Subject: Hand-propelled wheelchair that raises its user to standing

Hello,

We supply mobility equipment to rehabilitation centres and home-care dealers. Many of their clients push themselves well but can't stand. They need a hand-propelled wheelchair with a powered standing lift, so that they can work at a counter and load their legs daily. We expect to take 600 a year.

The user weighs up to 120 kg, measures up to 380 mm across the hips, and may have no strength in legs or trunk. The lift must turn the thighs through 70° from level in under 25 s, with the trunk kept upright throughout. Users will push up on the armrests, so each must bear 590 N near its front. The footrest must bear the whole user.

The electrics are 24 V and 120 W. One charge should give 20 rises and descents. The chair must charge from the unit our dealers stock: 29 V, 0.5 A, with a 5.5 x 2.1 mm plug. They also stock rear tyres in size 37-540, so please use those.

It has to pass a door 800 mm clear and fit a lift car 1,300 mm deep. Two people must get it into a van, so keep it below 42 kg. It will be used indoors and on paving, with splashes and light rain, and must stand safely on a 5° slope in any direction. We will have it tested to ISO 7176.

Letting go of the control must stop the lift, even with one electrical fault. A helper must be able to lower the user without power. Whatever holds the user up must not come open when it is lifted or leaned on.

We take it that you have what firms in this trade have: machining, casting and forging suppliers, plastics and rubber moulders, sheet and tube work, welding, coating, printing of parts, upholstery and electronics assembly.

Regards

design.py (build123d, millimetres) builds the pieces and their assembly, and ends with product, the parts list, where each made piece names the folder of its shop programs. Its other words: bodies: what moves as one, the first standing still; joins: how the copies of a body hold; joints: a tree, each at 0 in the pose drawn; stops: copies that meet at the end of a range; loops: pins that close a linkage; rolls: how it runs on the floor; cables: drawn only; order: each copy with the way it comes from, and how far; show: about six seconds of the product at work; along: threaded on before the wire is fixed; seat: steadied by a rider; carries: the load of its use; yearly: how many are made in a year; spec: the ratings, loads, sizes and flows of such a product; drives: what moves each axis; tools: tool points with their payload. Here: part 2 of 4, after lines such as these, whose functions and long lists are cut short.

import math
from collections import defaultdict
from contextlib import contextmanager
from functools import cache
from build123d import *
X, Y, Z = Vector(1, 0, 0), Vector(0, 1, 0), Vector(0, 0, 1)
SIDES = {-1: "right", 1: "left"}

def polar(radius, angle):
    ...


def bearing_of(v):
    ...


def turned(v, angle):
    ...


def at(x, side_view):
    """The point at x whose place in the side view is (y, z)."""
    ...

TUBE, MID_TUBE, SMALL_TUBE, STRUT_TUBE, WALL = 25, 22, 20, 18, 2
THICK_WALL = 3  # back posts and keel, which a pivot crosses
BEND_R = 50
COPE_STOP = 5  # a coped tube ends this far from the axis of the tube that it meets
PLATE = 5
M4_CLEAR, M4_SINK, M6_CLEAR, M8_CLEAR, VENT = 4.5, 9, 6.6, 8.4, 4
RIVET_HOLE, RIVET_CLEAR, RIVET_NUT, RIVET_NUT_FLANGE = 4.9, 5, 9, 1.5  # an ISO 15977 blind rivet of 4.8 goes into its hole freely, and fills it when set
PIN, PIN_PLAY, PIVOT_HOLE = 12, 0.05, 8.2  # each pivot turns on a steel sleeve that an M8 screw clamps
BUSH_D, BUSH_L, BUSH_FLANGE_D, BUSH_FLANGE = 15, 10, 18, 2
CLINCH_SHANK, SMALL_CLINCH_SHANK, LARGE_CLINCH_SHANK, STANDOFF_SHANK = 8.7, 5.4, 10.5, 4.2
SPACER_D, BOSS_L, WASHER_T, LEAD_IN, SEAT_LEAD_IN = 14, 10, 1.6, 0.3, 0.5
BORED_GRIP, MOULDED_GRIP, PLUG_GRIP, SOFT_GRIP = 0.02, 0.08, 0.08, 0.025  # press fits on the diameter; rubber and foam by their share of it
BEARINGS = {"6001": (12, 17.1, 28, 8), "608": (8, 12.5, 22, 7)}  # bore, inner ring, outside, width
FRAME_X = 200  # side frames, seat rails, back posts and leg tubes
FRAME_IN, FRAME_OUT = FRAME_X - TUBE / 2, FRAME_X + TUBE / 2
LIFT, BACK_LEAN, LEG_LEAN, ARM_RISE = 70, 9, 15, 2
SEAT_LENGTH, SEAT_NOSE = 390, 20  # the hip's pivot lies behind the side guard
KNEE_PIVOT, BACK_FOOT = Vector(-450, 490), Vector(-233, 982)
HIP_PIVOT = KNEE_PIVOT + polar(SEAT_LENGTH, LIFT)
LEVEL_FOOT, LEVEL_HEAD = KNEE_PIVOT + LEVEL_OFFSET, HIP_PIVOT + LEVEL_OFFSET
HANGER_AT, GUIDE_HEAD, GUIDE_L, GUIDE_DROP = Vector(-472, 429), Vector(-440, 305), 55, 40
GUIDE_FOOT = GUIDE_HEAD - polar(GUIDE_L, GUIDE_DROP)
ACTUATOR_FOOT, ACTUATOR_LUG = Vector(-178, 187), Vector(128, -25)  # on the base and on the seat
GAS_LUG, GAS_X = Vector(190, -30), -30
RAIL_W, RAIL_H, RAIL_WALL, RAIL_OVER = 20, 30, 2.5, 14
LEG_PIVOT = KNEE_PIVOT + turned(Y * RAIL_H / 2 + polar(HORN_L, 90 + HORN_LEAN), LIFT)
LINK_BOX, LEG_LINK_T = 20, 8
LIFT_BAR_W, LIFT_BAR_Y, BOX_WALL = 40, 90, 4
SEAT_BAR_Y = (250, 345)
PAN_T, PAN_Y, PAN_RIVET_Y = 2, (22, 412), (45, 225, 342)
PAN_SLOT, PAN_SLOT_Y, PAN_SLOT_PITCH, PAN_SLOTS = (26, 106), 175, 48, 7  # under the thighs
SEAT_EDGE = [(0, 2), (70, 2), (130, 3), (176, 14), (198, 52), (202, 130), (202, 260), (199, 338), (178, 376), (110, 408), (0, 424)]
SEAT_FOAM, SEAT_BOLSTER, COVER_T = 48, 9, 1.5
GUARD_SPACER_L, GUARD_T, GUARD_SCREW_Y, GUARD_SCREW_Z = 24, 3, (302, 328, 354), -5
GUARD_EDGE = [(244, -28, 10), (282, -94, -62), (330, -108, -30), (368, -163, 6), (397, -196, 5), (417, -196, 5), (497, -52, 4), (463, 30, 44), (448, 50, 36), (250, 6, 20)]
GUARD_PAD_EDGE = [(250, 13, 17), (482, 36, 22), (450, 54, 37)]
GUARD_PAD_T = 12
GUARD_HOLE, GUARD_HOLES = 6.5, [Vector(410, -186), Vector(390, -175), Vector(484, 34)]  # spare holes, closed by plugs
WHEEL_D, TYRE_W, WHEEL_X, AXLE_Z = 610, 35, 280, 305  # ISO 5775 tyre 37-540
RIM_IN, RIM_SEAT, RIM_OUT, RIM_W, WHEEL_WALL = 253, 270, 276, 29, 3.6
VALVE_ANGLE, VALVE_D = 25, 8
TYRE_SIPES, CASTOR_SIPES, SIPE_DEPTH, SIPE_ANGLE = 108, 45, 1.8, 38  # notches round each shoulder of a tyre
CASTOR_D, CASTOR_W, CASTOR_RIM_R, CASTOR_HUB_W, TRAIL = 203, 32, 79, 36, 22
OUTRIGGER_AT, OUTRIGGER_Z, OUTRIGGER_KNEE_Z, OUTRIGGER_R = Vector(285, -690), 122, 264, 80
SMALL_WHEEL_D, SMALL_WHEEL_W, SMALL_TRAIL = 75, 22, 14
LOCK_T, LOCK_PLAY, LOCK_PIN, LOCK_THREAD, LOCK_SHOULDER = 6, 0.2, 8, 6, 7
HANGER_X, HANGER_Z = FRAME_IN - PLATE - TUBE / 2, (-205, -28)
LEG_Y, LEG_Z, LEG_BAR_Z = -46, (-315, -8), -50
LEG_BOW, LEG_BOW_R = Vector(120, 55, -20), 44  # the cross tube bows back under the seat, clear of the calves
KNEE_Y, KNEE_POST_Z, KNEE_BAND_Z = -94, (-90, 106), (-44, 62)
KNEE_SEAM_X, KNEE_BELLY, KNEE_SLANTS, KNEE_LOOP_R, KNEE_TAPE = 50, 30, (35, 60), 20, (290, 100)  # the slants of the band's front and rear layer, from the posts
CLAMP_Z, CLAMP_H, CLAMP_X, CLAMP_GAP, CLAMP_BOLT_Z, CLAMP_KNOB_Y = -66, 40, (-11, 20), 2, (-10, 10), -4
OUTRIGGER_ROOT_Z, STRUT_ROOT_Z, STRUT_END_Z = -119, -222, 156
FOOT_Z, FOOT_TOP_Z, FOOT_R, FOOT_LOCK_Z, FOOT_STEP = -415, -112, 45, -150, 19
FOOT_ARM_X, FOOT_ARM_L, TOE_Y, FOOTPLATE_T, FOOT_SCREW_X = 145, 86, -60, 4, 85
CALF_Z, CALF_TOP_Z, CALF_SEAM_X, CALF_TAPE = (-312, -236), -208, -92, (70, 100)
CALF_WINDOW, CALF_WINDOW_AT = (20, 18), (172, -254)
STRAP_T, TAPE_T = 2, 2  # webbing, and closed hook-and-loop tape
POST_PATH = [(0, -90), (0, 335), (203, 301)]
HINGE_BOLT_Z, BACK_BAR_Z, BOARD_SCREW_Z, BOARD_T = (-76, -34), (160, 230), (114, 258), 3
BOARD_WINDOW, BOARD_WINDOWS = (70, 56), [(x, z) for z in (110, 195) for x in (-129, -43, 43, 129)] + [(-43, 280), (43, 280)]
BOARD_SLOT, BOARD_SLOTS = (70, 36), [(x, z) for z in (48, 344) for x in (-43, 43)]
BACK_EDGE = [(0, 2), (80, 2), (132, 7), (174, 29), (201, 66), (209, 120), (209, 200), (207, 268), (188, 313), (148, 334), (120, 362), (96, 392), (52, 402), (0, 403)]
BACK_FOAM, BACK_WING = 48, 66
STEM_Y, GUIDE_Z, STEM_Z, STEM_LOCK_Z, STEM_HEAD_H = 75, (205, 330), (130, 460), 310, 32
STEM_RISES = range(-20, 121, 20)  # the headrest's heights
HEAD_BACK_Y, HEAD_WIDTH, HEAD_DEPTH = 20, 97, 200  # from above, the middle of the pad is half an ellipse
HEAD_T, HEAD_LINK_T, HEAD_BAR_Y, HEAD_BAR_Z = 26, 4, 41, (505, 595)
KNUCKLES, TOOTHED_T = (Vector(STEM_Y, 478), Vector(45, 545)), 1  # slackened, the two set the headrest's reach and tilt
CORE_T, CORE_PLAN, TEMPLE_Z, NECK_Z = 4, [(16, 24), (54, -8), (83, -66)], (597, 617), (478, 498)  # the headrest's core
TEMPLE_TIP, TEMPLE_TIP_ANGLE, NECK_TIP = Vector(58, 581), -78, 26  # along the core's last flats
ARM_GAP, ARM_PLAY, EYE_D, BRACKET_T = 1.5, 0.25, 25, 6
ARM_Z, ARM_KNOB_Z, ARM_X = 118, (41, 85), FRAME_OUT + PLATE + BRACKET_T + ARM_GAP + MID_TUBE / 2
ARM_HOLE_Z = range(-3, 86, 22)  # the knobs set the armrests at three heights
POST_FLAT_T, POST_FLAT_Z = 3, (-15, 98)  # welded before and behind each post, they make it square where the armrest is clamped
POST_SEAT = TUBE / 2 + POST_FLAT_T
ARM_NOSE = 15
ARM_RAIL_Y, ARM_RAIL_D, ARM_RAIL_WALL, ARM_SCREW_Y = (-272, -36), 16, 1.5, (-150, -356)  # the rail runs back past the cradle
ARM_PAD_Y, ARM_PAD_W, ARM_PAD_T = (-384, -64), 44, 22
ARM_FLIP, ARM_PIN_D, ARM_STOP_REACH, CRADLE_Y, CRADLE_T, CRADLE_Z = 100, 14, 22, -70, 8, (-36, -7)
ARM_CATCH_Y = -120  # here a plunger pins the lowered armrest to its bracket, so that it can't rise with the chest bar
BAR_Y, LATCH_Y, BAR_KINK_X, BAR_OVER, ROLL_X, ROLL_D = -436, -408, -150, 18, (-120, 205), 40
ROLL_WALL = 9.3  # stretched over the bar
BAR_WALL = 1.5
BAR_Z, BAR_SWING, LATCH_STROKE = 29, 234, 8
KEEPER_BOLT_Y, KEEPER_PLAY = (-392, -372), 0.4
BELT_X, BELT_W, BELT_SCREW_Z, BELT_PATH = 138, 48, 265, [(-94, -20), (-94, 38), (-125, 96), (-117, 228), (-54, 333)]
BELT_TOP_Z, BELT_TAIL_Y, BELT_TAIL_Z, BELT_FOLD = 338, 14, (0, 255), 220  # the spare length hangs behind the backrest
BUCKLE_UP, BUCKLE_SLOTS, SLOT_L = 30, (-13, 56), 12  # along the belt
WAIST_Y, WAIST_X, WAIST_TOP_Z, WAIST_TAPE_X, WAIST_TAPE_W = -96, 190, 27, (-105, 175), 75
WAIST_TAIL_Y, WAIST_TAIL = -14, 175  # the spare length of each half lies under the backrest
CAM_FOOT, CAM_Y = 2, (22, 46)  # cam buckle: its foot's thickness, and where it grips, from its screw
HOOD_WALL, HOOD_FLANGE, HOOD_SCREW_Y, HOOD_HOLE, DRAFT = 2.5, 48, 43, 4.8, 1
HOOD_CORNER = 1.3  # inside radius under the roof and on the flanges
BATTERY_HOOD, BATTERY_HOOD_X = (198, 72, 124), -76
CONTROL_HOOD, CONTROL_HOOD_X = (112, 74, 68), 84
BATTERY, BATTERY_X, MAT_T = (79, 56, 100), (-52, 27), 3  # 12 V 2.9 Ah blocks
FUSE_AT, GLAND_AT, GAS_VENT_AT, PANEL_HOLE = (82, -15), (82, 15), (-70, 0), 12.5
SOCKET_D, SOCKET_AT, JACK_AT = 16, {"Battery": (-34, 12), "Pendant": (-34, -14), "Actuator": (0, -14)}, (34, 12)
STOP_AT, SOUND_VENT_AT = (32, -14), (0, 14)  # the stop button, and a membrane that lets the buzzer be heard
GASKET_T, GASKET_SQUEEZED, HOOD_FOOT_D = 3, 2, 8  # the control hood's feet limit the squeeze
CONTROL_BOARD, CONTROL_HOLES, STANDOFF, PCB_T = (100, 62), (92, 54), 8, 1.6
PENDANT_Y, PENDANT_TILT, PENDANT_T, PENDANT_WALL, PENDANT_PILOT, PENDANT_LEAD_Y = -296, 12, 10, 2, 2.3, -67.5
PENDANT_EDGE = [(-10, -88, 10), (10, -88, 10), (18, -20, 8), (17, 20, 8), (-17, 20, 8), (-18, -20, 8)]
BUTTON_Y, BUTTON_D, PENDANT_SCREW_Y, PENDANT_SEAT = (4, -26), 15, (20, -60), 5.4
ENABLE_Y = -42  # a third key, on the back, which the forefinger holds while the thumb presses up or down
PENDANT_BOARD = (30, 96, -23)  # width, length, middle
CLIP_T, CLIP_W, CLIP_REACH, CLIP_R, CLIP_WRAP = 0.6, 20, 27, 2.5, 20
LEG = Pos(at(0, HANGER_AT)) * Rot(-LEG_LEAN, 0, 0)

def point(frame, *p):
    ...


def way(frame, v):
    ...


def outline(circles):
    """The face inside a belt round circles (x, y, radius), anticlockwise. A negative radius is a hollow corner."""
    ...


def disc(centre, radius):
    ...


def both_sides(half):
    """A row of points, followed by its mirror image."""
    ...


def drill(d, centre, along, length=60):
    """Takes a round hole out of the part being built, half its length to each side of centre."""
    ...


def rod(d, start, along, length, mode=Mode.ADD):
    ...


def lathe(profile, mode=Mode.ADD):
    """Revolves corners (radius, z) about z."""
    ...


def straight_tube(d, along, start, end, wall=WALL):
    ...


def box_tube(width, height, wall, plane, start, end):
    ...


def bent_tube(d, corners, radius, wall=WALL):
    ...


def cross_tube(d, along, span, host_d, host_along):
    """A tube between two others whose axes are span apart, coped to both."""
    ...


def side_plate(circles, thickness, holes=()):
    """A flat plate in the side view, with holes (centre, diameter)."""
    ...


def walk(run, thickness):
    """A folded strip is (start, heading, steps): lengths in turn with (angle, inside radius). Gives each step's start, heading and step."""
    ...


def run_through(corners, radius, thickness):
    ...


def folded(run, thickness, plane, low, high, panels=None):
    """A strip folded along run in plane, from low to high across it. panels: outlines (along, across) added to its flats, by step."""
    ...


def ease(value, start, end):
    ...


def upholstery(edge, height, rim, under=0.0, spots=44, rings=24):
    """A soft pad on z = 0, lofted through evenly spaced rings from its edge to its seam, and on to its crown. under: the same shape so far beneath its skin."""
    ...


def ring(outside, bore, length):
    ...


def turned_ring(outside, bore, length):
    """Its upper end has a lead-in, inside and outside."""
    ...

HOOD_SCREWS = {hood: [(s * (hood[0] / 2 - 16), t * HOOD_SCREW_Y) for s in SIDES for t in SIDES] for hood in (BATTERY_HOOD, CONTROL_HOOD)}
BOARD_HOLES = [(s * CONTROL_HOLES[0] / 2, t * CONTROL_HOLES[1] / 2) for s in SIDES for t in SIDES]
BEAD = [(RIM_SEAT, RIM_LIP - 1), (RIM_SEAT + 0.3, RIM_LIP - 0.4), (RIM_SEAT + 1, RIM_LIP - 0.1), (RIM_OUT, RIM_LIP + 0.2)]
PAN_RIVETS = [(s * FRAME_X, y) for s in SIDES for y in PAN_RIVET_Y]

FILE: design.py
def make_spine_plate():
    front, rear, top = LIFT_BAR_Y + LIFT_BAR_W / 2, SEAT_BAR_Y[0] - RAIL_W / 2, RAIL_H / 2 - 5
    with BuildPart() as part:
        side_plate([(front, top, 0), (front, -RAIL_H / 2, 0), disc(ACTUATOR_LUG, 14), disc(GAS_LUG, 14), (rear, -RAIL_H / 2, 0), (rear, top, 0)], PLATE,
                   [(ACTUATOR_LUG, PIVOT_HOLE), (GAS_LUG, PIVOT_HOLE)])
    return part.part


def make_level_link():
    with BuildPart() as part:
        box_tube(LINK_BOX, LINK_BOX, WALL, Plane.ZX, -RAIL_OVER, SEAT_LENGTH + RAIL_OVER)
        for y in (0, SEAT_LENGTH):
            drill(BUSH_D, (0, y, 0), X)
    return part.part


def make_leg_link():
    with BuildPart() as part:
        side_plate([(0, 0, 13), (GUIDE_L, 0, 13)], LEG_LINK_T, [(Vector(), BUSH_D), (Vector(GUIDE_L, 0), BUSH_D)])
    return part.part


def make_seat_pan():
    edge = FRAME_X + RAIL_W / 2
    half = [(edge - 15, PAN_Y[0] + 15, 15), (edge - 15, PAN_RIVET_Y[-1], 15), (60, PAN_Y[1] - 100, 100)]
    with BuildPart() as part:
        with BuildSketch():
            add(outline(half + [(-x, y, r) for x, y, r in reversed(half)]))
            with Locations(*PAN_RIVETS):
                Circle(RIVET_CLEAR / 2, mode=Mode.SUBTRACT)
            with Locations((0, PAN_SLOT_Y)), GridLocations(PAN_SLOT_PITCH, 0, PAN_SLOTS, 1):
                SlotOverall(PAN_SLOT[1], PAN_SLOT[0], rotation=90, mode=Mode.SUBTRACT)
        extrude(amount=PAN_T)
    return part.part


def seat_height(x, y):
    return SEAT_FOAM + SEAT_BOLSTER * ease(abs(x), 95, 160) * ease(y, 10, 130) * (1 - ease(y, 130, 230)) + 6 * ease(y, 280, 390)


def back_height(x, y):
    return BACK_FOAM - 14 * ease(y, 230, 400) + BACK_WING * ease(abs(x), 98, 190) * ease(y, 120, 220) * (1 - ease(y, 195, 345))


@cache
def seat_shape(under=0.0):
    return upholstery(both_sides(SEAT_EDGE), seat_height, 30, under)


@cache
def back_shape(under=0.0):
    return upholstery(both_sides(BACK_EDGE), back_height, 26, under)


def make_seat_cushion():
    return seat_shape(COVER_T)


def make_seat_cover():
    with BuildPart() as part:
        add(seat_shape())
        add(seat_shape(COVER_T), mode=Mode.SUBTRACT)
    return part.part


def make_side_guard():
    with BuildPart() as part:
        side_plate(GUARD_EDGE, GUARD_T, [*((Vector(y, GUARD_SCREW_Z), M6_CLEAR) for y in GUARD_SCREW_Y), *((p, GUARD_HOLE) for p in GUARD_HOLES)])
        extrude(Plane.YZ * outline([(470, -34, 3.5), (484, -44, 3.5)]), GUARD_T, both=True, mode=Mode.SUBTRACT)
    return part.part


def guard_pad(hand):
    with BuildPart() as part:
        extrude(outline([(-hand * y, z, r) for y, z, r in GUARD_PAD_EDGE][::-hand]), GUARD_PAD_T, taper=4)
        fillet(part.faces().sort_by(Axis.Z)[-1].edges(), 9)
    return part.part


def make_right_guard_pad():
    return guard_pad(-1)


def make_left_guard_pad():
    return guard_pad(1)


# ================================================================ leg frame and footrest
LEG_BAR_ROOT = Vector(HANGER_X, 0, LEG_BAR_Z)
LEG_BAR_HALF = [LEG_BOW, LEG_BAR_ROOT + (LEG_BOW - LEG_BAR_ROOT).normalized() * COPE_STOP]
LEG_BAR_PATH = [Vector(-p.X, p.Y, p.Z) for p in reversed(LEG_BAR_HALF)] + LEG_BAR_HALF
LEG_EYE, LEG_LUG = (turned(p - HANGER_AT, LEG_LEAN) for p in (LEG_PIVOT, GUIDE_FOOT))
LEG_AXIS = way(LEG, Z)
FOOT_PATH = [Vector(s * FRAME_X, 0, 0) + LEG_AXIS * rise for s, rise in ((-1, FOOT_TOP_Z - FOOT_Z), (-1, 0), (1, 0), (1, FOOT_TOP_Z - FOOT_Z))]
FOOT_SCREWS = [(s * FOOT_SCREW_X, y) for s in SIDES for y in (0, TOE_Y)]


def make_hanger():
    with BuildPart() as part:
        straight_tube(TUBE, Z, *HANGER_Z)
    return part.part


def make_leg_tube():
    with BuildPart() as part:
        straight_tube(TUBE, Z, *LEG_Z)
        for z in (FOOT_LOCK_Z, *(CLAMP_Z + z for z in CLAMP_BOLT_Z)):
            drill(M6_CLEAR, (0, 0, z), X)
    return part.part


def make_leg_bar():
    with BuildPart() as part:
        bent_tube(MID_TUBE, LEG_BAR_PATH, LEG_BOW_R)
        for s in SIDES:
            drill(TUBE, (s * HANGER_X, 0, LEG_BAR_Z), Z)
        rod(VENT, (0, LEG_BOW.Y, LEG_BOW.Z), -Z, MID_TUBE, Mode.SUBTRACT)  # vent
    return part.part


def make_upper_leg_plate():
    """The inner cheek of the fork for the rail's horn. It passes over the knee clamp's nuts to the hanger."""
    with BuildPart() as part:
        side_plate([disc(LEG_EYE, 14), (LEG_Y - 4, -36, 8), (LEG_Y + 4, -60, -15), (0, -62, 7), (0, -40, 7), (LEG_Y + 32, -8, -20)], PLATE, [(LEG_EYE, PIVOT_HOLE)])
    return part.part


def make_leg_cheek():
    """The fork's outer cheek."""
    with BuildPart() as part:
        side_plate([disc(LEG_EYE, 14), (LEG_Y - 4, -36, 8), (LEG_Y + 4, -36, 8)], PLATE, [(LEG_EYE, PIVOT_HOLE)])
    return part.part


def make_lower_leg_plate():
    with BuildPart() as part:
        side_plate([disc(LEG_LUG, 14), (LEG_Y, -170, 8), (LEG_Y, -196, 8), (0, -197, 7)], PLATE, [(LEG_LUG, PIVOT_HOLE)])
    return part.part


def outrigger_path(hand):
    """The leg tube's axis, the arm's coped end, its knee, and the castor, which stands at the origin."""
    foot = Vector(hand * OUTRIGGER_AT.X, OUTRIGGER_AT.Y, OUTRIGGER_Z)
    root, knee = point(LEG, hand * FRAME_X, LEG_Y, OUTRIGGER_ROOT_Z) - foot, Z * (OUTRIGGER_KNEE_Z - OUTRIGGER_Z)
    return [root, root + (knee - root).normalized() * (COPE_STOP + 3), knee, Vector()]


def outrigger_arm(hand):
    with BuildPart() as part:
        bent_tube(MID_TUBE, outrigger_path(hand)[1:], OUTRIGGER_R)
        drill(TUBE, outrigger_path(hand)[0], LEG_AXIS, 80)
    return part.part


def strut_frame(hand):
    """The strut's frame, with z from the leg tube to the outrigger arm, and its length."""
    root, end = point(LEG, hand * FRAME_X, LEG_Y, STRUT_ROOT_Z), Vector(hand * OUTRIGGER_AT.X, OUTRIGGER_AT.Y, STRUT_END_Z)
    return Plane(root, x_dir=Z.cross(end - root), z_dir=end - root).location, (end - root).length


def outrigger_strut(hand):
    frame, length = strut_frame(hand)
    with BuildPart() as part:
        straight_tube(STRUT_TUBE, Z, 0, length)
        drill(TUBE, (0, 0, 0), way(frame.inverse(), LEG_AXIS), 80)
        drill(MID_TUBE, (0, 0, length), way(frame.inverse(), Z), 80)
        rod(VENT, (0, 0, length / 2), -Y, STRUT_TUBE, Mode.SUBTRACT)  # vent, underneath
    return part.part


def make_left_outrigger_arm():
    return outrigger_arm(1)


def make_right_outrigger_arm():
    return outrigger_arm(-1)


def make_left_outrigger_strut():
    return outrigger_strut(1)


def make_right_outrigger_strut():
    return outrigger_strut(-1)


def make_footrest_loop():
    with BuildPart() as part:
        bent_tube(SMALL_TUBE, FOOT_PATH, FOOT_R)
        for s in SIDES:
            for k in (-1, 0, 1):
                drill(M6_CLEAR, X * (s * FRAME_X) + LEG_AXIS * (FOOT_LOCK_Z - FOOT_Z + k * FOOT_STEP), X)
            drill(M4_CLEAR, (s * FOOT_SCREW_X, 0, 0), Z)
    return part.part


def make_foot_arm():
    with BuildPart() as part:
        straight_tube(SMALL_TUBE, Y, -FOOT_ARM_L, 1 - COPE_STOP)
        drill(SMALL_TUBE, (0, 0, 0), X)
    return part.part


def make_toe_tube():
    with BuildPart() as part:
        cross_tube(SMALL_TUBE, X, 2 * FOOT_ARM_X, SMALL_TUBE, Y)
        for s in SIDES:
            drill(M4_CLEAR, (s * FOOT_SCREW_X, 0, 0), Z)
    return part.part


def make_footplate():
    with BuildPart() as part:
        extrude(outline([(-88, -58, 42), (88, -58, 42), (104, 50, 26), (-104, 50, 26)]), FOOTPLATE_T)
        with Locations(*[(x, y, FOOTPLATE_T) for x, y in FOOT_SCREWS]):
            CounterSinkHole(M4_CLEAR / 2, M4_SINK / 2, counter_sink_angle=90)
    return part.part


CLAMP_HALF = (LEG_Y - KNEE_Y) / 2


def clamp_section():
    """A collar for the knee post and a saddle for the leg tube, about the middle between them."""
    inner, outer = CLAMP_X
    with BuildSketch() as section:
        add(outline([(0, -CLAMP_HALF, 15), (outer - 6, -14, 6), (outer - 4, CLAMP_HALF + 8, 4), (8, CLAMP_HALF + 10, 2), (3, 12, 0), (3, 6, 0), (inner + 2, 4, 2), (inner - 4, -8, -4)]))
        for y, d in ((CLAMP_HALF, TUBE), (-CLAMP_HALF, SMALL_TUBE + 0.1)):
            with Locations((0, y)):
                Circle(d / 2, mode=Mode.SUBTRACT)
    return section.face()


def make_knee_clamp():
    with BuildPart() as part:
        extrude(clamp_section(), CLAMP_H / 2, both=True)
        with Locations((0, -6)):
            Box(CLAMP_GAP, 30, CLAMP_H, mode=Mode.SUBTRACT)
        rod(M6_CLEAR, (0, CLAMP_KNOB_Y, 0), X, CLAMP_X[1], Mode.SUBTRACT)
        rod(6, (0, CLAMP_KNOB_Y, 0), -X, -CLAMP_X[0], Mode.SUBTRACT)  # the far ear is tapped for the knob
        for z in CLAMP_BOLT_Z:
            drill(M6_CLEAR, (0, CLAMP_HALF, z), X)
    return part.part


def make_knee_post():
    with BuildPart() as part:
        straight_tube(SMALL_TUBE, Z, *KNEE_POST_Z)
    return part.part


def knee_run():
    """One band whose ends come round the posts and back along its front, where they hold by hook and loop. The longer end lets it out by 110, and the seated user sets it."""
    wrap, bend, (front, rear) = (SMALL_TUBE + STRAP_T) / 2, KNEE_LOOP_R + STRAP_T / 2, KNEE_SLANTS

    def layer(angle, side, depth):
        """The slanted length from the post's front (1) or back (-1) to a layer that lies depth ahead of it, and that layer's half width."""
        c, s = tuple(polar(1, angle))[:2]
        slant = (depth - side * wrap * c - bend * (1 - c)) / s
        return slant, FRAME_X + side * wrap * s - slant * c - bend * s

    (outer, end), (inner, half) = layer(front, 1, wrap + KNEE_BELLY), layer(rear, -1, wrap + KNEE_BELLY - STRAP_T - TAPE_T)
    eye = [(rear, KNEE_LOOP_R), inner, (front - rear - 180, SMALL_TUBE / 2), outer, (-front, KNEE_LOOP_R)]
    return Vector(KNEE_SEAM_X - 1, -wrap - KNEE_BELLY), 180, [KNEE_SEAM_X - 1 + end, *reversed(eye), 2 * half, *eye, end - KNEE_SEAM_X - 1]


KNEE_RUN, KNEE_PAD = knee_run(), (140, 96, 10)
CALF_RUN = (Vector(CALF_SEAM_X + CALF_TAPE[0], -(TUBE + STRAP_T) / 2), 180,
            [CALF_SEAM_X + CALF_TAPE[0] + FRAME_X, (-180, TUBE / 2), 2 * FRAME_X, (-180, (TUBE + STRAP_T + TAPE_T) / 2), FRAME_X - CALF_SEAM_X])


def make_knee_band():
    with BuildPart() as part:
        folded(KNEE_RUN, STRAP_T, Plane.XY, *KNEE_BAND_Z)
    return part.part


def make_knee_pad():
    with BuildPart() as part:
        with BuildSketch():
            RectangleRounded(*KNEE_PAD[:2], 20)
        extrude(amount=KNEE_PAD[2])
    return part.part


def make_calf_strap():
    """Its end laps its start and holds by hook and loop. Its front stands higher than the ends, which pass under the outriggers' struts."""
    panel = lambda start, end: outline([(start, CALF_Z[1] - 1, 0), (end, CALF_Z[1] - 1, 0), (end, CALF_TOP_Z, 0), (start, CALF_TOP_Z, 0)])
    inner, outer, notch = CALF_RUN[2][0], CALF_RUN[2][4], 20
    with BuildPart() as part:
        folded(CALF_RUN, STRAP_T, Plane.XY, *CALF_Z, {0: panel(0, inner - notch), 4: panel(notch, outer)})
        with BuildSketch(Plane.XZ):
            with Locations(*both_sides([CALF_WINDOW_AT])):
                RectangleRounded(*CALF_WINDOW, 4)
        extrude(amount=TUBE, both=True, mode=Mode.SUBTRACT)
    return part.part


# ================================================================ back and headrest
POST_CORNERS = [at(0, p) for p in POST_PATH]
HIP_EYE, LEVEL_EYE = (turned(p - BACK_FOOT, BACK_LEAN) for p in (HIP_PIVOT, LEVEL_HEAD))
BOARD_NUTS = [(s * x, z, d) for s in SIDES for x, z, d in (*((FRAME_X, z, 6) for z in BOARD_SCREW_Z), (BELT_X, BELT_SCREW_Z, 8))]
CLINCH_HOLE = {4: SMALL_CLINCH_SHANK, 6: CLINCH_SHANK, 8: LARGE_CLINCH_SHANK}
CAM_LIFT = CAM_FOOT + STRAP_T / 2
BELT_LIE = (Vector(BELT_PATH[3]) - Vector(BELT_PATH[2])).normalized()
BUCKLE_AT = Vector(BELT_PATH[2]) + BELT_LIE * BUCKLE_UP
STRAP_RUN = run_through([*BELT_PATH[:3], BUCKLE_AT + BELT_LIE * (BUCKLE_SLOTS[0] + SLOT_L / 2)], 12, STRAP_T)
WAIST_Z = (HINGE_BOLT_Z[1] - BELT_W / 2, HINGE_BOLT_Z[1] + BELT_W / 2)
WAIST_LAYER = (STRAP_T + TAPE_T) / 2  # the right half lies over the left


def belt_run():
    """From the buckle over the backrest and down through the cam; the tail is folded once. Let out, belt and strap reach 1000 from the cam."""
    behind = CAM_LIFT - TUBE / 2
    start, heading, steps = run_through([BUCKLE_AT + BELT_LIE * (BUCKLE_SLOTS[1] - SLOT_L / 2), *BELT_PATH[3:], (behind, BELT_TOP_Z), (behind, BELT_SCREW_Z + CAM_Y[0] - 6),
                                         *((BELT_TAIL_Y, z) for z in reversed(BELT_TAIL_Z))], 12, STRAP_T)
    return start, heading, [*steps, (180, STRAP_T), BELT_FOLD]

def waist_run(hand):
    """From the tail through the cam on the hinge plate, and across the front. Let out, the two halves reach 1050 from screw to screw."""
    x = FRAME_IN - PLATE - CAM_LIFT
    front = lambda x: (x, WAIST_Y + WAIST_LAYER * (hand - x / BELT_X))
    return run_through([(hand * (x - WAIST_TAIL), WAIST_TAIL_Y), (hand * x, WAIST_TAIL_Y), (hand * x, -CAM_Y[1] - 6), front(hand * WAIST_X), front(WAIST_TAPE_X[hand < 0])], 4, STRAP_T)


BELT_RUN, WAIST_RUN = belt_run(), {s: waist_run(s) for s in SIDES}


def make_back_post():
    with BuildPart() as part:
        bent_tube(TUBE, POST_CORNERS, BEND_R, THICK_WALL)
        for z in HINGE_BOLT_Z:
            drill(PIN, (0, 0, z), X)
        for z in ARM_HOLE_Z:
            drill(M8_CLEAR, (0, 0, z), X)
        for z in BOARD_SCREW_Z:
            drill(M6_CLEAR, (0, 0, z), Y)
    return part.part


def make_post_flat():
    """As wide as the post. The hinge plates bear on its edges, so a side load on the armrest pulls the knobs' studs and doesn't bend them."""
    with BuildPart() as part:
        Box(TUBE, POST_FLAT_T, POST_FLAT_Z[1] - POST_FLAT_Z[0])
    return part.part


def make_back_bar():
    with BuildPart() as part:
        cross_tube(MID_TUBE, X, 2 * FRAME_X, TUBE, Z)
        rod(VENT, (FRAME_X / 2, 0, 0), -Z, MID_TUBE, Mode.SUBTRACT)  # vent
    return part.part


def make_guide_web():
    low, high = BACK_BAR_Z
    rear = STEM_Y - TUBE / 2
    with BuildPart() as part:
        side_plate([(4, low - 16, 0), (14, low - 12, 4), (rear, GUIDE_Z[0] + 6, 0), (rear, high + 45, 0), (4, high + 16, 0)], PLATE, [(Vector(0, z), MID_TUBE) for z in BACK_BAR_Z])
    return part.part


def make_stem_guide():
    with BuildPart() as part:
        straight_tube(TUBE, Z, *GUIDE_Z)
        drill(M6_CLEAR, (0, 0, STEM_LOCK_Z), X)
    return part.part


def hinge_plate(knob_hole):
    """Runs up beside the post and takes the armrest's knobs, so that the post's foot is not bent by a push on the armrest."""
    with BuildPart() as part:
        side_plate([disc(HIP_EYE, 14), disc(LEVEL_EYE, 14), (12, HINGE_BOLT_Z[0], 14), (0, ARM_HOLE_Z[-1], POST_SEAT), (-POST_SEAT - 40, -52, -40)], PLATE,
                   [*((p, PIVOT_HOLE) for p in (HIP_EYE, LEVEL_EYE, *(Vector(0, z) for z in HINGE_BOLT_Z))), *((Vector(0, z), knob_hole) for z in ARM_HOLE_Z)])
    return part.part


def make_outer_hinge_plate():
    return hinge_plate(M8_CLEAR)


def make_inner_hinge_plate():
    return hinge_plate(CLINCH_HOLE[8])


def make_back_board():
    """Lies flat with its front face on top; y runs up the back."""
    half = [(128, 24, 14), (167, 60, 14), (189, BOARD_SCREW_Z[0] - 20, -8), (FRAME_X - 2, BOARD_SCREW_Z[0], 12), (FRAME_X - 2, BOARD_SCREW_Z[1], 12), (170, 298, 14), (136, 366, -46), (68, 374, 16)]
    with BuildPart() as part:
        extrude(outline(half + [(-x, y, r) for x, y, r in reversed(half)]), BOARD_T)
        for x, y, d in BOARD_NUTS:
            drill(CLINCH_HOLE[d], (x, y, 0), Z)
        with BuildSketch():
            with Locations(*BOARD_WINDOWS):
                RectangleRounded(*BOARD_WINDOW, 12)
            with Locations(*BOARD_SLOTS):
                RectangleRounded(*BOARD_SLOT, 12)
        extrude(amount=BOARD_T, mode=Mode.SUBTRACT)
    return part.part


def make_back_cushion():
    return back_shape(COVER_T)


def make_back_cover():
    with BuildPart() as part:
        add(back_shape())
        add(back_shape(COVER_T), mode=Mode.SUBTRACT)
    return part.part


def make_shoulder_belt():
    with BuildPart() as part:
        folded(BELT_RUN, STRAP_T, Plane.YZ, -BELT_W / 2, BELT_W / 2)
    return part.part


def make_buckle_strap():
    with BuildPart() as part:
        folded(STRAP_RUN, STRAP_T, Plane.YZ, -BELT_W / 2, BELT_W / 2)
    return part.part


def waist_belt(hand):
    """Half of the apron, whose end narrows to the width of webbing for its cam buckle. The halves close on each other by hook and loop."""
    front, r = len(WAIST_RUN[hand][2]) - 1, 8
    span = WAIST_RUN[hand][2][front]
    apron = outline([(0, WAIST_Z[1] - 1, 0), (span, WAIST_Z[1] - 1, 0), (span - r, WAIST_TOP_Z - r, r), (r, WAIST_TOP_Z - r, r)])
    with BuildPart() as part:
        folded(WAIST_RUN[hand], STRAP_T, Plane.XY, *WAIST_Z, {front: apron})
    return part.part


def make_left_waist_belt():
    return waist_belt(1)


def make_right_waist_belt():
    return waist_belt(-1)


def make_headrest_stem():
    with BuildPart() as part:
        straight_tube(SMALL_TUBE, Z, *STEM_Z)
        for rise in STEM_RISES:
            drill(M6_CLEAR, (0, 0, STEM_LOCK_Z - rise), X)
    return part.part


def make_stem_head():
    """Welded on the stem: solid, with flat faces for the knuckle's toothed washers."""
    with BuildPart() as part:
        Box(SMALL_TUBE, SMALL_TUBE, STEM_HEAD_H, align=(Align.CENTER, Align.CENTER, Align.MIN))
        drill(PIVOT_HOLE, (0, 0, KNUCKLES[0].Y - STEM_Z[1]), X)
    return part.part


def make_headrest_link():
    holes = [p - KNUCKLES[0] for p in KNUCKLES]
    with BuildPart() as part:
        side_plate([disc(p, 11) for p in holes], HEAD_LINK_T, [(p, M8_CLEAR) for p in holes])
    return part.part


HEAD_BAR = (SMALL_TUBE, 30, HEAD_BAR_Z[1] - HEAD_BAR_Z[0])
HEAD_MIDDLE = Vector(0, HEAD_BAR_Y, sum(HEAD_BAR_Z) / 2)
CORE_PLANE, CORE_STUB = Plane(-HEAD_MIDDLE), 6


def make_headrest_bar():
    with BuildPart() as part:
        Box(*HEAD_BAR)
        drill(PIVOT_HOLE, at(0, KNUCKLES[1]) - HEAD_MIDDLE, X)
    return part.part


def core_run(corners, reach, angle):
    half = [Vector(p) for p in corners] + [Vector(corners[-1]) + polar(reach, angle)]
    return run_through([Vector(-p.X, p.Y) for p in reversed(half)] + half, CORE_T, CORE_T)


TEMPLE_RUN = core_run(CORE_PLAN, CORE_STUB, TEMPLE_TIP_ANGLE)
NECK_RUN = core_run(CORE_PLAN[:2], NECK_TIP, bearing_of(Vector(CORE_PLAN[2]) - Vector(CORE_PLAN[1])))


def make_headrest_core():
    """A spine with a band for the temples and one for the neck, welded to the bar. Origin: the middle of the bar."""
    steps, (low, high) = TEMPLE_RUN[2], TEMPLE_Z
    last, stub = len(steps) - 1, steps[0]
    panels = {0: outline([(0, high, 0), (stub - TEMPLE_TIP.X, TEMPLE_TIP.Y, 9), (0, low, 0)]), last: outline([(stub, low, 0), disc(TEMPLE_TIP, 9), (stub, high, 0)]),
              last // 2: outline([(0, NECK_Z[1], 0), (steps[last // 2], NECK_Z[1], 0), (steps[last // 2], low, 0), (0, low, 0)])}
    with BuildPart() as part:
        folded(TEMPLE_RUN, CORE_T, CORE_PLANE, *TEMPLE_Z, panels)
        folded(NECK_RUN, CORE_T, CORE_PLANE, *NECK_Z)
    return part.part


HEAD_SIDE = [(40, 637), (10, 635), (-30, 632), (-90, 618), (-138, 600), (-150, 578), (-132, 557), (-92, 574), (-52, 590), (-12, 586), (9, 564), (7, 538), (-11, 519), (-36, 504),
             (-45, 478), (-32, 455), (-8, 456), (14, 465), (40, 471)]  # its edge, from the side


def head_curve(out=0.0):
    """The middle of the pad from above, or a curve so far outside it."""
    return Edge.make_ellipse(HEAD_DEPTH + out, HEAD_WIDTH + out, Plane((0, HEAD_BACK_Y - HEAD_MIDDLE.Y - HEAD_DEPTH, -150), x_dir=-Y, z_dir=Z), 90, 270)


@cache
def headrest_pad():
    """Two long wings for the temples and two short ones for the neck, on a narrow spine."""
    edge = Edge.make_spline([at(-150, p) - HEAD_MIDDLE for p in HEAD_SIDE])
    side = Solid.extrude(Face(Wire([edge, Edge.make_line(edge @ 1, edge @ 0)])), X * 300)
    back = (Face.extrude(head_curve(HEAD_T / 2), Z * 300) & side).faces()[0]
    with BuildPart() as part:
        thicken(back, HEAD_T)
        fillet([e for skin in part.faces() if skin.geom_type != GeomType.BSPLINE for e in skin.edges()], 8)
    return part.part


def make_headrest():
    """Origin: the middle of its bar."""
    pad, core = headrest_pad(), make_headrest_core()
    with BuildPart() as part:
        add(pad)
        add(core, mode=Mode.SUBTRACT)
        Box(*HEAD_BAR, mode=Mode.SUBTRACT)
    return part.part


# ================================================================ armrests and chest bar
ARM_STOP_AT = turned((-ARM_STOP_REACH, (MID_TUBE + ARM_PIN_D) / 2), -ARM_RISE - ARM_FLIP)
ARM_CATCH_AT = turned((ARM_CATCH_Y, 0), -ARM_RISE)
ARM_STOP_L, ARM_PIN_L = BRACKET_T + MID_TUBE, BRACKET_T + ARM_GAP + MID_TUBE + ARM_PLAY
ARM_TOP = MID_TUBE / 2 + ARM_RAIL_D
LATCH_AT, ARM_EYE_Y, ARM_EYE_D = Vector(-ARM_X, LATCH_Y), {-1: LATCH_Y, 1: BAR_Y}, {-1: 10.2, 1: EYE_D}
BAR_PATH = [Vector(ARM_X - COPE_STOP, BAR_Y), Vector(BAR_KINK_X, BAR_Y), LATCH_AT + (LATCH_AT - Vector(BAR_KINK_X, BAR_Y)).normalized() * BAR_OVER]


def make_arm_bracket():
    """Origin: the armrest's pivot."""
    knobs = [Vector(0, z - ARM_Z) for z in ARM_KNOB_Z]
    with BuildPart() as part:
        side_plate([disc(knobs[0], POST_SEAT), disc(ARM_STOP_AT, 13), disc(ARM_CATCH_AT, 10), (CRADLE_Y, CRADLE_Z[0] + 5, 9), (-48, -78, -30)], BRACKET_T,
                   [(ARM_CATCH_AT, M6_CLEAR), *((p, M8_CLEAR) for p in knobs), *((p, ARM_PIN_D + 0.1) for p in (Vector(), ARM_STOP_AT))])
    return part.part


def make_arm_stop():
    with BuildPart() as part:
        rod(ARM_PIN_D, (0, 0, 0), Z, ARM_STOP_L)
    return part.part


def make_arm_pin():
    """Welded into the bracket, and tapped M8 for the screw that keeps the armrest on."""
    return ring(ARM_PIN_D - 0.1, 8, ARM_PIN_L)


def make_arm_cradle():
    """Welded to the bracket; the lowered arm tube lies in its saddle. Origin: the tube's axis."""
    root, (low, high), room = -MID_TUBE / 2 - ARM_GAP, CRADLE_Z, 0.3
    with BuildPart() as part:
        extrude(Plane.XZ * outline([(root, low, 0), (root + 4, low + 3, 3), (-root - 3, high - 8, 3), (-root - 1, high - 1, 1), (root, high, 0)]), CRADLE_T / 2, both=True)
        drill(MID_TUBE + 2 * room, Z * room, Y)
    return part.part


def make_keeper():
    """Bolted to the right arm tube. Its flared jaws close over and under the chest bar, so that the bar can't lift off the latch's pin and a pull on it goes to both armrests' catches."""
    slant, jaw = math.radians(180 - bearing_of(BAR_PATH[2] - BAR_PATH[1])), MID_TUBE / 2 + KEEPER_PLAY
    throat = LATCH_Y + MID_TUBE / 2 * (1 / math.cos(slant) - math.tan(slant)) - jaw
    mouth, tip = throat - 8, throat - 22
    with BuildPart() as part:
        side_plate([(KEEPER_BOLT_Y[1], 0, 8), (KEEPER_BOLT_Y[1] - 8, 20, -8), (throat + 12, BAR_Z + jaw - 1, 11), (tip, BAR_Z + jaw + 8, 2.5), (mouth, BAR_Z + jaw + 10, 10), (throat, BAR_Z, -jaw),
                    (mouth, BAR_Z - jaw - 10, 10), (tip, BAR_Z - jaw - 9, 3), (KEEPER_BOLT_Y[0] - 8, 0, 8)], PLATE, [(Vector(y, 0), M6_CLEAR) for y in KEEPER_BOLT_Y])
    return part.part


def arm_tube(hand):
    """The left one carries the chest bar's hinge, the right one its latch."""
    with BuildPart() as part:
        straight_tube(MID_TUBE, Y, ARM_EYE_Y[hand] + (COPE_STOP if hand > 0 else -ARM_NOSE), -COPE_STOP)
        drill(EYE_D, (0, 0, 0), X)
        drill(ARM_EYE_D[-1], (0, ARM_CATCH_Y, 0), X)
        for y, d in ((ARM_EYE_Y[hand], ARM_EYE_D[hand]), *((y, M6_CLEAR) for y in ARM_SCREW_Y)):
            drill(d, (0, y, 0), Z)
        for y in KEEPER_BOLT_Y if hand < 0 else ():
            drill(M6_CLEAR, (0, y, 0), X)
    return part.part


def make_left_arm_tube():
    return arm_tube(1)


def make_right_arm_tube():
    return arm_tube(-1)


def make_arm_rail():
    with BuildPart() as part:
        straight_tube(ARM_RAIL_D, Y, *ARM_RAIL_Y, wall=ARM_RAIL_WALL)
        drill(M6_CLEAR, (0, ARM_SCREW_Y[0], 0), Z)
    return part.part


def make_arm_eye():
    return turned_ring(EYE_D, ARM_PIN_D, ARM_GAP + MID_TUBE - ARM_PLAY)


def make_bar_eye():
    return turned_ring(EYE_D, PIN, MID_TUBE)


def make_hinge_boss():
    """Welded to the left arm's tip and tapped M8, so that the hinge's screw clamps its sleeve on solid steel."""
    return ring(EYE_D, 8, BAR_Z)


def make_catch_boss():
    """Coped and welded to the arm tube, and tapped M10x1 for the armrest's catch. Origin: the tube's axis."""
    end = PLUNGER_THREAD - MID_TUBE / 2
    with BuildPart() as part:
        lathe([(5, COPE_STOP), (8, COPE_STOP), (8, end), (5, end)])
        drill(MID_TUBE, (0, 0, 0), X)
    return part.part


def make_pad_spacer():
    return turned_ring(SPACER_D, M6_CLEAR, ARM_RAIL_D)


def make_arm_board():
    with BuildPart() as part:
        with BuildSketch():
            with Locations((0, sum(ARM_PAD_Y) / 2)):
                RectangleRounded(ARM_PAD_W - 15, ARM_PAD_Y[1] - ARM_PAD_Y[0] - 12, 12)
            with Locations(*[(0, y) for y in ARM_SCREW_Y]):
                Circle(CLINCH_SHANK / 2, mode=Mode.SUBTRACT)
        extrude(amount=BOARD_T)
    return part.part


def make_arm_pad():
    with BuildPart() as part:
        with BuildSketch():
            with Locations((0, sum(ARM_PAD_Y) / 2)):
                RectangleRounded(ARM_PAD_W, ARM_PAD_Y[1] - ARM_PAD_Y[0], 18)
        extrude(amount=ARM_PAD_T, taper=3)
        fillet(part.faces().sort_by(Axis.Z)[-1].edges(), 9)
        with Locations(*[(0, y) for y in ARM_SCREW_Y]):
            Cone(7.5, 7, 7, align=(Align.CENTER, Align.CENTER, Align.MIN), mode=Mode.SUBTRACT)
    return part.part


def make_chest_bar():
    with BuildPart() as part:
        bent_tube(MID_TUBE, BAR_PATH, OUTRIGGER_R, BAR_WALL)
        drill(EYE_D, (ARM_X, BAR_Y, 0), Z)
        rod(M6_CLEAR, LATCH_AT, -Z, MID_TUBE, Mode.SUBTRACT)
    return part.part


def make_chest_roll():
    with BuildPart() as part:
        straight_tube(ROLL_D, X, *ROLL_X, wall=ROLL_WALL)
    return part.part


# ================================================================ hoods, pendant and boards
def hood_room(size):
    room = Solid.extrude_taper(outline([(s * (size[0] / 2 - 8), t * (size[1] / 2 - 8), 8 - HOOD_WALL) for s, t in ((-1, -1), (1, -1), (1, 1), (-1, 1))]), Z * (size[2] - HOOD_WALL), DRAFT)
    return room.fillet(HOOD_CORNER, room.edges().group_by(Axis.Z)[-1])


def hood(size, holes, feet=0):
    """A drafted box, open below, with a flange along its front and its back. feet: the height of the bosses under its screws."""
    length, width, height = size
    with BuildSketch() as plan:
        RectangleRounded(length, width, 8)
    with BuildSketch() as flange:
        RectangleRounded(length - 18, 2 * HOOD_FLANGE, 5)
    extrude(plan.sketch, height, taper=DRAFT)
    fillet(edges().group_by(Axis.Z)[-1], HOOD_CORNER + HOOD_WALL)
    extrude(flange.sketch, HOOD_WALL, taper=3)
    fillet([e for e in edges().filter_by(Axis.X) if math.isclose(e.center().Z, HOOD_WALL, abs_tol=0.01) and abs(e.center().Y) < width / 2], HOOD_CORNER)
    add(hood_room(size), mode=Mode.SUBTRACT)
    for x, y in HOOD_SCREWS[size]:
        if feet:
            with Locations((x, y)):
                Cone(HOOD_FOOT_D / 2 - 0.1, HOOD_FOOT_D / 2, feet, align=(Align.CENTER, Align.CENTER, Align.MAX))
        drill(HOOD_HOLE, (x, y, 0), Z, 4 * HOOD_WALL)
    for spot, d in holes:
        drill(d, Vector(spot) + Z * height, Z, 4 * HOOD_WALL)


def make_battery_hood():
    """Ribs under its roof hold the batteries down on their mat, and in place"""
    roof, top, (first, last) = BATTERY_HOOD[2] - HOOD_WALL, BATTERY[2] + MAT_T - 1, (BATTERY_X[0] - BATTERY[0] / 2, BATTERY_X[1] + BATTERY[0] / 2)
    ribs = [*((x, y, 1.8, length) for x in BATTERY_X for y, length in ((0, 30), (29.5, 7), (-29.5, 7))), (first + 1, 0, 9, 1.8), (last, 0, 9, 1.8)]
    with BuildPart() as part:
        hood(BATTERY_HOOD, [(p, PANEL_HOLE) for p in (FUSE_AT, GLAND_AT, GAS_VENT_AT)])
        for x, y, width, length in ribs:
            extrude(Face.make_rect(width, length, Plane((x, y, roof), x_dir=X, z_dir=-Z)), roof - top + 10, taper=0.6)
        extrude(Face.make_rect(last - first + 0.2, BATTERY[1] + 0.2, Plane(((first + last) / 2, 0, top), x_dir=X, z_dir=-Z)), 12, taper=-3, mode=Mode.SUBTRACT)
    return part.part


def make_control_hood():
    with BuildPart() as part:
        hood(CONTROL_HOOD, [*((p, SOCKET_D + 0.3) for p in (*SOCKET_AT.values(), STOP_AT)), (JACK_AT, 8.3), (SOUND_VENT_AT, PANEL_HOLE)], GASKET_SQUEEZED)
    return part.part


def make_hood_gasket():
    """Closed-cell foam between the tray and the control hood's rim."""
    with BuildPart() as part:
        with BuildSketch():
            RectangleRounded(CONTROL_HOOD[0] + 3, CONTROL_HOOD[1] + 3, 9)
            RectangleRounded(CONTROL_BOARD[0] + 2, CONTROL_BOARD[1] + 2, 4, mode=Mode.SUBTRACT)
        extrude(amount=GASKET_T)
    return part.part


def make_battery_mat():
    with BuildPart() as part:
        with BuildSketch():
            RectangleRounded(BATTERY_X[1] - BATTERY_X[0] + BATTERY[0], BATTERY[1] + 4, 3)
        extrude(amount=MAT_T)
    return part.part


def make_control_board():
    with BuildPart() as part:
        with BuildSketch():
            RectangleRounded(*CONTROL_BOARD, 3)
            with Locations(*BOARD_HOLES):
                Circle(1.6, mode=Mode.SUBTRACT)
        extrude(amount=PCB_T)
    return part.part


RELIEF_D, RELIEF_Y = 7, PENDANT_EDGE[0][1] - PENDANT_EDGE[0][2]


def clip_run():
    """Two like jaws on a back. Each wraps the arm tube by CLIP_WRAP to each side of its crown, and ends in a lead-in."""
    jaw, corner = MID_TUBE / 2 - 0.15, CLIP_R + CLIP_T / 2
    root = polar(jaw + CLIP_T / 2 + corner, 90 - CLIP_WRAP) + polar(CLIP_T, -CLIP_WRAP) - Y * corner
    arm = [(90, CLIP_R), CLIP_REACH - CLIP_T / 2 - corner - root.X, (-CLIP_WRAP, CLIP_R), CLIP_T, (2 * CLIP_WRAP, jaw), CLIP_T, (-CLIP_WRAP - 35, CLIP_R), 3]
    half_back = root.Y - corner
    *_, (tip, heading, _) = walk((Vector(CLIP_REACH - CLIP_T / 2, 0), 90, [half_back, *arm, 0]), CLIP_T)
    return Vector(tip.X, -tip.Y), 180 - heading, [*reversed(arm), 2 * half_back, *arm]


CLIP_RUN = clip_run()


def pendant_room():
    room = Solid.extrude_taper(outline([(x, y, r - PENDANT_WALL) for x, y, r in PENDANT_EDGE]), Z * (PENDANT_T - PENDANT_WALL), 3)
    return room.fillet(2, room.edges().group_by(Axis.Z)[-1])


def relief_notch():
    return Solid.make_cylinder(RELIEF_D / 2, 10, Plane((0, RELIEF_Y - 5, 0), z_dir=Y))


def pendant_shell():
    """Half of the case, with its rim on z = 0 and its crown above."""
    extrude(outline(PENDANT_EDGE), PENDANT_T, taper=3)
    fillet(edges().group_by(Axis.Z)[-1], 4)
    add([pendant_room(), relief_notch()], mode=Mode.SUBTRACT)
    with Locations(*[(0, y, PCB_T / 2) for y in PENDANT_SCREW_Y]):
        Cone(3, 3.2, PENDANT_T - PENDANT_WALL - PCB_T / 2, align=(Align.CENTER, Align.CENTER, Align.MIN))


def make_pendant_front():
    with BuildPart() as part:
        pendant_shell()
        for y in PENDANT_SCREW_Y:
            rod(PENDANT_PILOT, (0, y, 0), Z, PENDANT_T - 1.6, Mode.SUBTRACT)
        for y in BUTTON_Y:
            drill(BUTTON_D + 0.6, (0, y, PENDANT_T), Z, 6)
    return part.part


def make_pendant_back():
    with BuildPart() as part:
        pendant_shell()
        with Locations(*[(0, y, 1.6) for y in PENDANT_SCREW_Y]):
            Cone(4.4, 4.6, PENDANT_T - PENDANT_WALL - 1.6, align=(Align.CENTER, Align.CENTER, Align.MIN))
        with Locations((0, 0, 3)):
            Cone(3, 3.2, PENDANT_T - PENDANT_WALL - 3, align=(Align.CENTER, Align.CENTER, Align.MIN))
        for y in PENDANT_SCREW_Y:
            drill(3.2, (0, y, 0), Z)
            with Locations((0, y, PENDANT_SEAT)):
                Cone(3, 3.15, PENDANT_T - PENDANT_SEAT, align=(Align.CENTER, Align.CENTER, Align.MIN), mode=Mode.SUBTRACT)
        drill(PENDANT_PILOT, (0, 0, 0), Z)
        drill(BUTTON_D + 0.6, (0, ENABLE_Y, PENDANT_T), Z, 6)
    return part.part


def make_pendant_board():
    with BuildPart() as part:
        with BuildSketch():
            with Locations((0, PENDANT_BOARD[2])):
                RectangleRounded(*PENDANT_BOARD[:2], 3)
            with Locations(*[(0, y) for y in PENDANT_SCREW_Y]):
                Circle(1.6, mode=Mode.SUBTRACT)
        extrude(amount=PCB_T)
    return part.part


def make_button():
    """A silicone key: its skirt stands on the board round the switch, and its crown comes through the case."""
    under, r = PENDANT_T - PENDANT_WALL - PCB_T / 2, BUTTON_D / 2
    with BuildPart() as part:
        lathe([(r + 0.6, 0), (r + 2, 0), (r + 1.8, under), (r, under), (r - 0.2, under + 3), (r - 2, under + 3.8), (0, under + 3.8), (0, 5.2), (2.5, 5.2), (3, under - 1), (r + 0.4, under - 1)])
    return part.part


def make_pendant_clip():
    """About the arm tube, with x outboard and y up."""
    with BuildPart() as part:
        folded(CLIP_RUN, CLIP_T, Plane.XY, -CLIP_W / 2, CLIP_W / 2)
        drill(3.2, (CLIP_REACH, 0, 0), X, 10)
    return part.part


# ================================================================ bought parts
PITCH = {3: 0.5, 4: 0.7, 5: 0.8, 6: 1, 8: 1.25, 12: 1.75}
LOCK_NUTS = {4: (7, 3.2, 5), 6: (10, 5.2, 7), 8: (13, 6.8, 9.2), 12: (18, 10.8, 14.4)}  # across flats, metal, overall
PIVOT_SCREWS, FLANGE_NUT, STEM_L, AXLE_L, BOLT_THREAD = (12, 20, 30, 35, 45, 50, 55, 70), 9.4, 80, 150, 30
KNOB_STUDS, LEVER_STUD, LOCK_TAIL, PLUNGER_THREAD, SMALL_STEM = {30: 6, 35: 6, 50: 8}, 35, 9, MID_TUBE + 5, 35
RIVET_NUT_THREAD, CLINCH_BODY = (-4.5, -12), {4: (7.9, 2), 6: (11, 4), 8: (12.7, 5.5)}


def hexagon(flats, z, height, mode=Mode.ADD):
    with BuildSketch(Plane.XY.offset(z)) as section:
        RegularPolygon(flats / 2, 6, major_radius=False)
    extrude(section.sketch, height, mode=mode)


def shank(d, top, length):
    return [(d / 2, top), (d / 2, top - length + 0.6), (d / 2 - 0.6, top - length), (0, top - length)]


def make_button_screw(d, length):
    r, h, key = {6: (5.25, 3.3, 4), 8: (7, 4.4, 5)}[d]
    with BuildPart() as part:
        lathe([(0, h), (0.44 * r, h), (0.9 * r, 0.4 * h), (r, 0.15 * h), (r, 0), *shank(d, 0, length)])
        hexagon(key, 0.4 * h, h, Mode.SUBTRACT)
    return part.part


def make_countersunk_screw(length):
    with BuildPart() as part:
        lathe([(0, 0), (4.48, 0), *shank(4, -2.48, length - 2.48)])
        hexagon(2.5, -1.8, 2, Mode.SUBTRACT)
    return part.part


def make_pan_screw(d, length, pointed=True):
    r, h = {2.9: (2.75, 2.4), 3: (2.8, 2.4), 4: (4, 3.1)}[d]
    tip = [(d / 2, 0), (d / 2, 0.8 * d - length), (0.1 * d, -length), (0, -length)] if pointed else shank(d, 0, length)
    with BuildPart() as part:
        lathe([(0, h), (0.65 * r, h), (r, 0.55 * h), (r, 0), *tip])
        with Locations(Pos(0, 0, h), Pos(0, 0, h) * Rot(0, 0, 90)):
            Box(r, 0.2 * r, h, mode=Mode.SUBTRACT)
    return part.part


def make_lock_nut(d):
    flats, metal, height = LOCK_NUTS[d]
    with BuildPart() as part:
        hexagon(flats, 0, metal)
        lathe([(0, metal), (0.47 * flats, metal), (0.4 * flats, height), (0, height)])
        drill(d, (0, 0, 0), Z)
    return part.part


def make_flange_nut():
    with BuildPart() as part:
        hexagon(13, 0, FLANGE_NUT)
        lathe([(0, 0), (8.9, 0), (8.9, 1.2), (6, 2.4), (0, 2.4)])
        drill(8, (0, 0, 0), Z)
    return part.part


def make_thin_nut(d, flats, height):
    with BuildPart() as part:
        hexagon(flats, 0, height)
        drill(d, (0, 0, 0), Z)
    return part.part


def make_clinch_nut(d):
    hole, (body, height) = CLINCH_HOLE[d], CLINCH_BODY[d]
    with BuildPart() as part:
        lathe([(d / 2, -0.9), (hole / 2, -0.9), (hole / 2, 0), (body / 2, 0), (body / 2, height), (d / 2, height)])
    return part.part


def make_rivet_nut():
    start, end = RIVET_NUT_THREAD
    with BuildPart() as part:
        lathe([(3, end), (RIVET_NUT / 2, end), (RIVET_NUT / 2, 0), (6.5, 0), (6.5, RIVET_NUT_FLANGE), (3.5, RIVET_NUT_FLANGE), (3.5, start), (3, start)])
    return part.part


def make_blind_rivet():
    with BuildPart() as part:
        lathe([(0, -9), (RIVET_HOLE / 2, -9), (RIVET_HOLE / 2, 0), (4.75, 0), (4.5, 0.6), (1.4, 1.5), (1.4, 0), (0, 0)])
    return part.part


def make_pivot_screw(length):
    with BuildPart() as part:
        lathe([(0, 4.4), (3.2, 4.4), (6.8, 1.5), (8.9, 1.5), (8.9, 0), *shank(8, 0, length)])
        hexagon(5, 1.6, 5, Mode.SUBTRACT)
    return part.part


def make_lock_screw():
    r = (LOCK_PIN - PIN_PLAY) / 2
    with BuildPart() as part:
        lathe([(0, 3.1), (6, 3.1), (6.5, 2.6), (6.5, 0), (r, 0), (r, -LOCK_SHOULDER), *shank(LOCK_THREAD, -LOCK_SHOULDER, LOCK_TAIL)])
        hexagon(4, 0.7, 3, Mode.SUBTRACT)
    return part.part


def make_bush():
    """Its flange lies above z = 0."""
    with BuildPart() as part:
        lathe([(PIN / 2, BUSH_FLANGE), (BUSH_FLANGE_D / 2, BUSH_FLANGE), (BUSH_FLANGE_D / 2, 0), (BUSH_D / 2, 0), (BUSH_D / 2, BUSH_FLANGE - BUSH_L), (PIN / 2, BUSH_FLANGE - BUSH_L)])
    return part.part


def make_inner_ring(size):
    bore, inner, _, width = BEARINGS[size]
    return ring(inner, bore, width)


def make_outer_ring(size):
    _, inner, outside, width = BEARINGS[size]
    with BuildPart() as part:
        land = outside / 2 - 2
        lathe([(inner / 2 + 0.1, 0.3), (land, 0.3), (land, 0), (outside / 2, 0), (outside / 2, width), (land, width), (land, width - 0.3), (inner / 2 + 0.1, width - 0.3)])
    return part.part


def make_hex_bolt(d, length):
    flats, height = {8: (13, 5.3), 12: (18, 7.5)}[d]
    with BuildPart() as part:
        hexagon(flats, 0, height)
        lathe([(0, 0), *shank(d, 0, length)])
    return part.part


def make_nut_cap(d):
    """Covers a lock nut and the screw's end. Origin: the nut's seat."""
    flats, (rim, nut, end) = LOCK_NUTS[d][0], {6: (0.5, LOCK_NUTS[6][2], 13), 8: (2.5, FLANGE_NUT, 15.5)}[d]
    r = 0.7 * flats
    with BuildPart() as part:
        lathe([(0, rim), (r, rim), (r - 0.3, end + 1.5), (0, end + 1.5)])
        fillet(part.faces().sort_by(Axis.Z)[-1].edges(), r - 3)
        hexagon(flats - PLUG_GRIP, 0, nut, Mode.SUBTRACT)
        rod(d + 0.4, (0, 0, 0), Z, end, Mode.SUBTRACT)
    return part.part


def make_hole_plug():
    r, behind = GUARD_HOLE / 2, -GUARD_T - 0.05
    with BuildPart() as part:
        lathe([(0, 1.8), (3, 1.5), (5, 0.5), (5, 0), (r - 0.1, 0), (r - 0.1, behind), (r + 0.35, behind), (r - 0.4, behind - 2), (r - 0.9, behind - 2), (r - 0.9, 0), (0, 0)])
    return part.part


def make_hub_cap():
    with BuildPart() as part:
        lathe([(0, 11), (9, 10), (14, 7), (15, 1), (0, 1)])
        hexagon(18 - PLUG_GRIP, 0, 7.5, Mode.SUBTRACT)
    return part.part


def tread(d, width, flank, grooves=()):
    """A tyre's section (radius, z) from flank to flank, with V grooves at the angles given."""
    spots = [(a, 0) for a in (0, *flank, *(-a for a in flank))] + [(s * a + step, depth) for s in SIDES for a in grooves for step, depth in ((-4, 0), (0, 1.2), (4, 0))]
    return [((d - width) / 2 + p.X, p.Y) for p in (polar(width / 2 - depth, a) for a, depth in sorted(spots))]

def sipes(d, width, count):
    """Cuts V notches across both shoulders of the tyre being built; the two rows are staggered."""
    notch = Solid.extrude(Face(Wire.make_polygon([(0, 0, -width / 4), (3, 2.5, -width / 4), (3, -2.5, -width / 4)])), Z * width / 2)
    cuts = []
    for s in SIDES:
        root = polar(width / 2 - SIPE_DEPTH, s * SIPE_ANGLE)
        cuts += [Rot(0, 0, (k + s / 4) * 360 / count) * Pos((d - width) / 2 + root.X, 0, root.Y) * Rot(0, -s * SIPE_ANGLE, 0) * notch for k in range(count)]
    add(cuts, mode=Mode.SUBTRACT)


def make_rear_tyre():
    bead = [(RIM_OUT, RIM_W / 2 - 0.4), *reversed(BEAD)]
    with BuildPart() as part:
        lathe([(r, -z) for r, z in reversed(bead)] + tread(WHEEL_D, TYRE_W, (62, 82, 102), (16, 42)) + bead)
        sipes(WHEEL_D, TYRE_W, TYRE_SIPES)
    return part.part


def make_valve():
    with BuildPart() as part:
        lathe([(0, 0), (VALVE_D / 2, 0), (VALVE_D / 2, 26), (3.2, 27), (3.2, 33), (4.5, 33), (4.2, 45), (0, 45)])
    return part.part


def make_castor_tyre():
    rim = CASTOR_RIM_R * (1 - SOFT_GRIP)
    seat = [(rim - 3.8, 13), (rim - 3.4, 2.5)]
    with BuildPart() as part:
        lathe([(rim - 1.5, 0)] + [(r, -z) for r, z in reversed(seat)] + tread(CASTOR_D, CASTOR_W, (15, 30, 46, 62, 84, 106)) + seat)
        sipes(CASTOR_D, CASTOR_W, CASTOR_SIPES)
    return part.part


def make_outrigger_stem():
    """The origin of the outrigger castor is the end of the tube that takes its stem."""
    with BuildPart() as part:
        lathe([(0, SMALL_STEM + 3), (8, SMALL_STEM + 3), (8, SMALL_STEM), (5, SMALL_STEM), (5, 0), (13, 0), (13, -7), (5, -7), (5, -24), (7, -24), (7, -27), (0, -27)])
    return part.part


SMALL_AXLE = Vector(SMALL_TRAIL, SMALL_WHEEL_D / 2 - OUTRIGGER_Z)
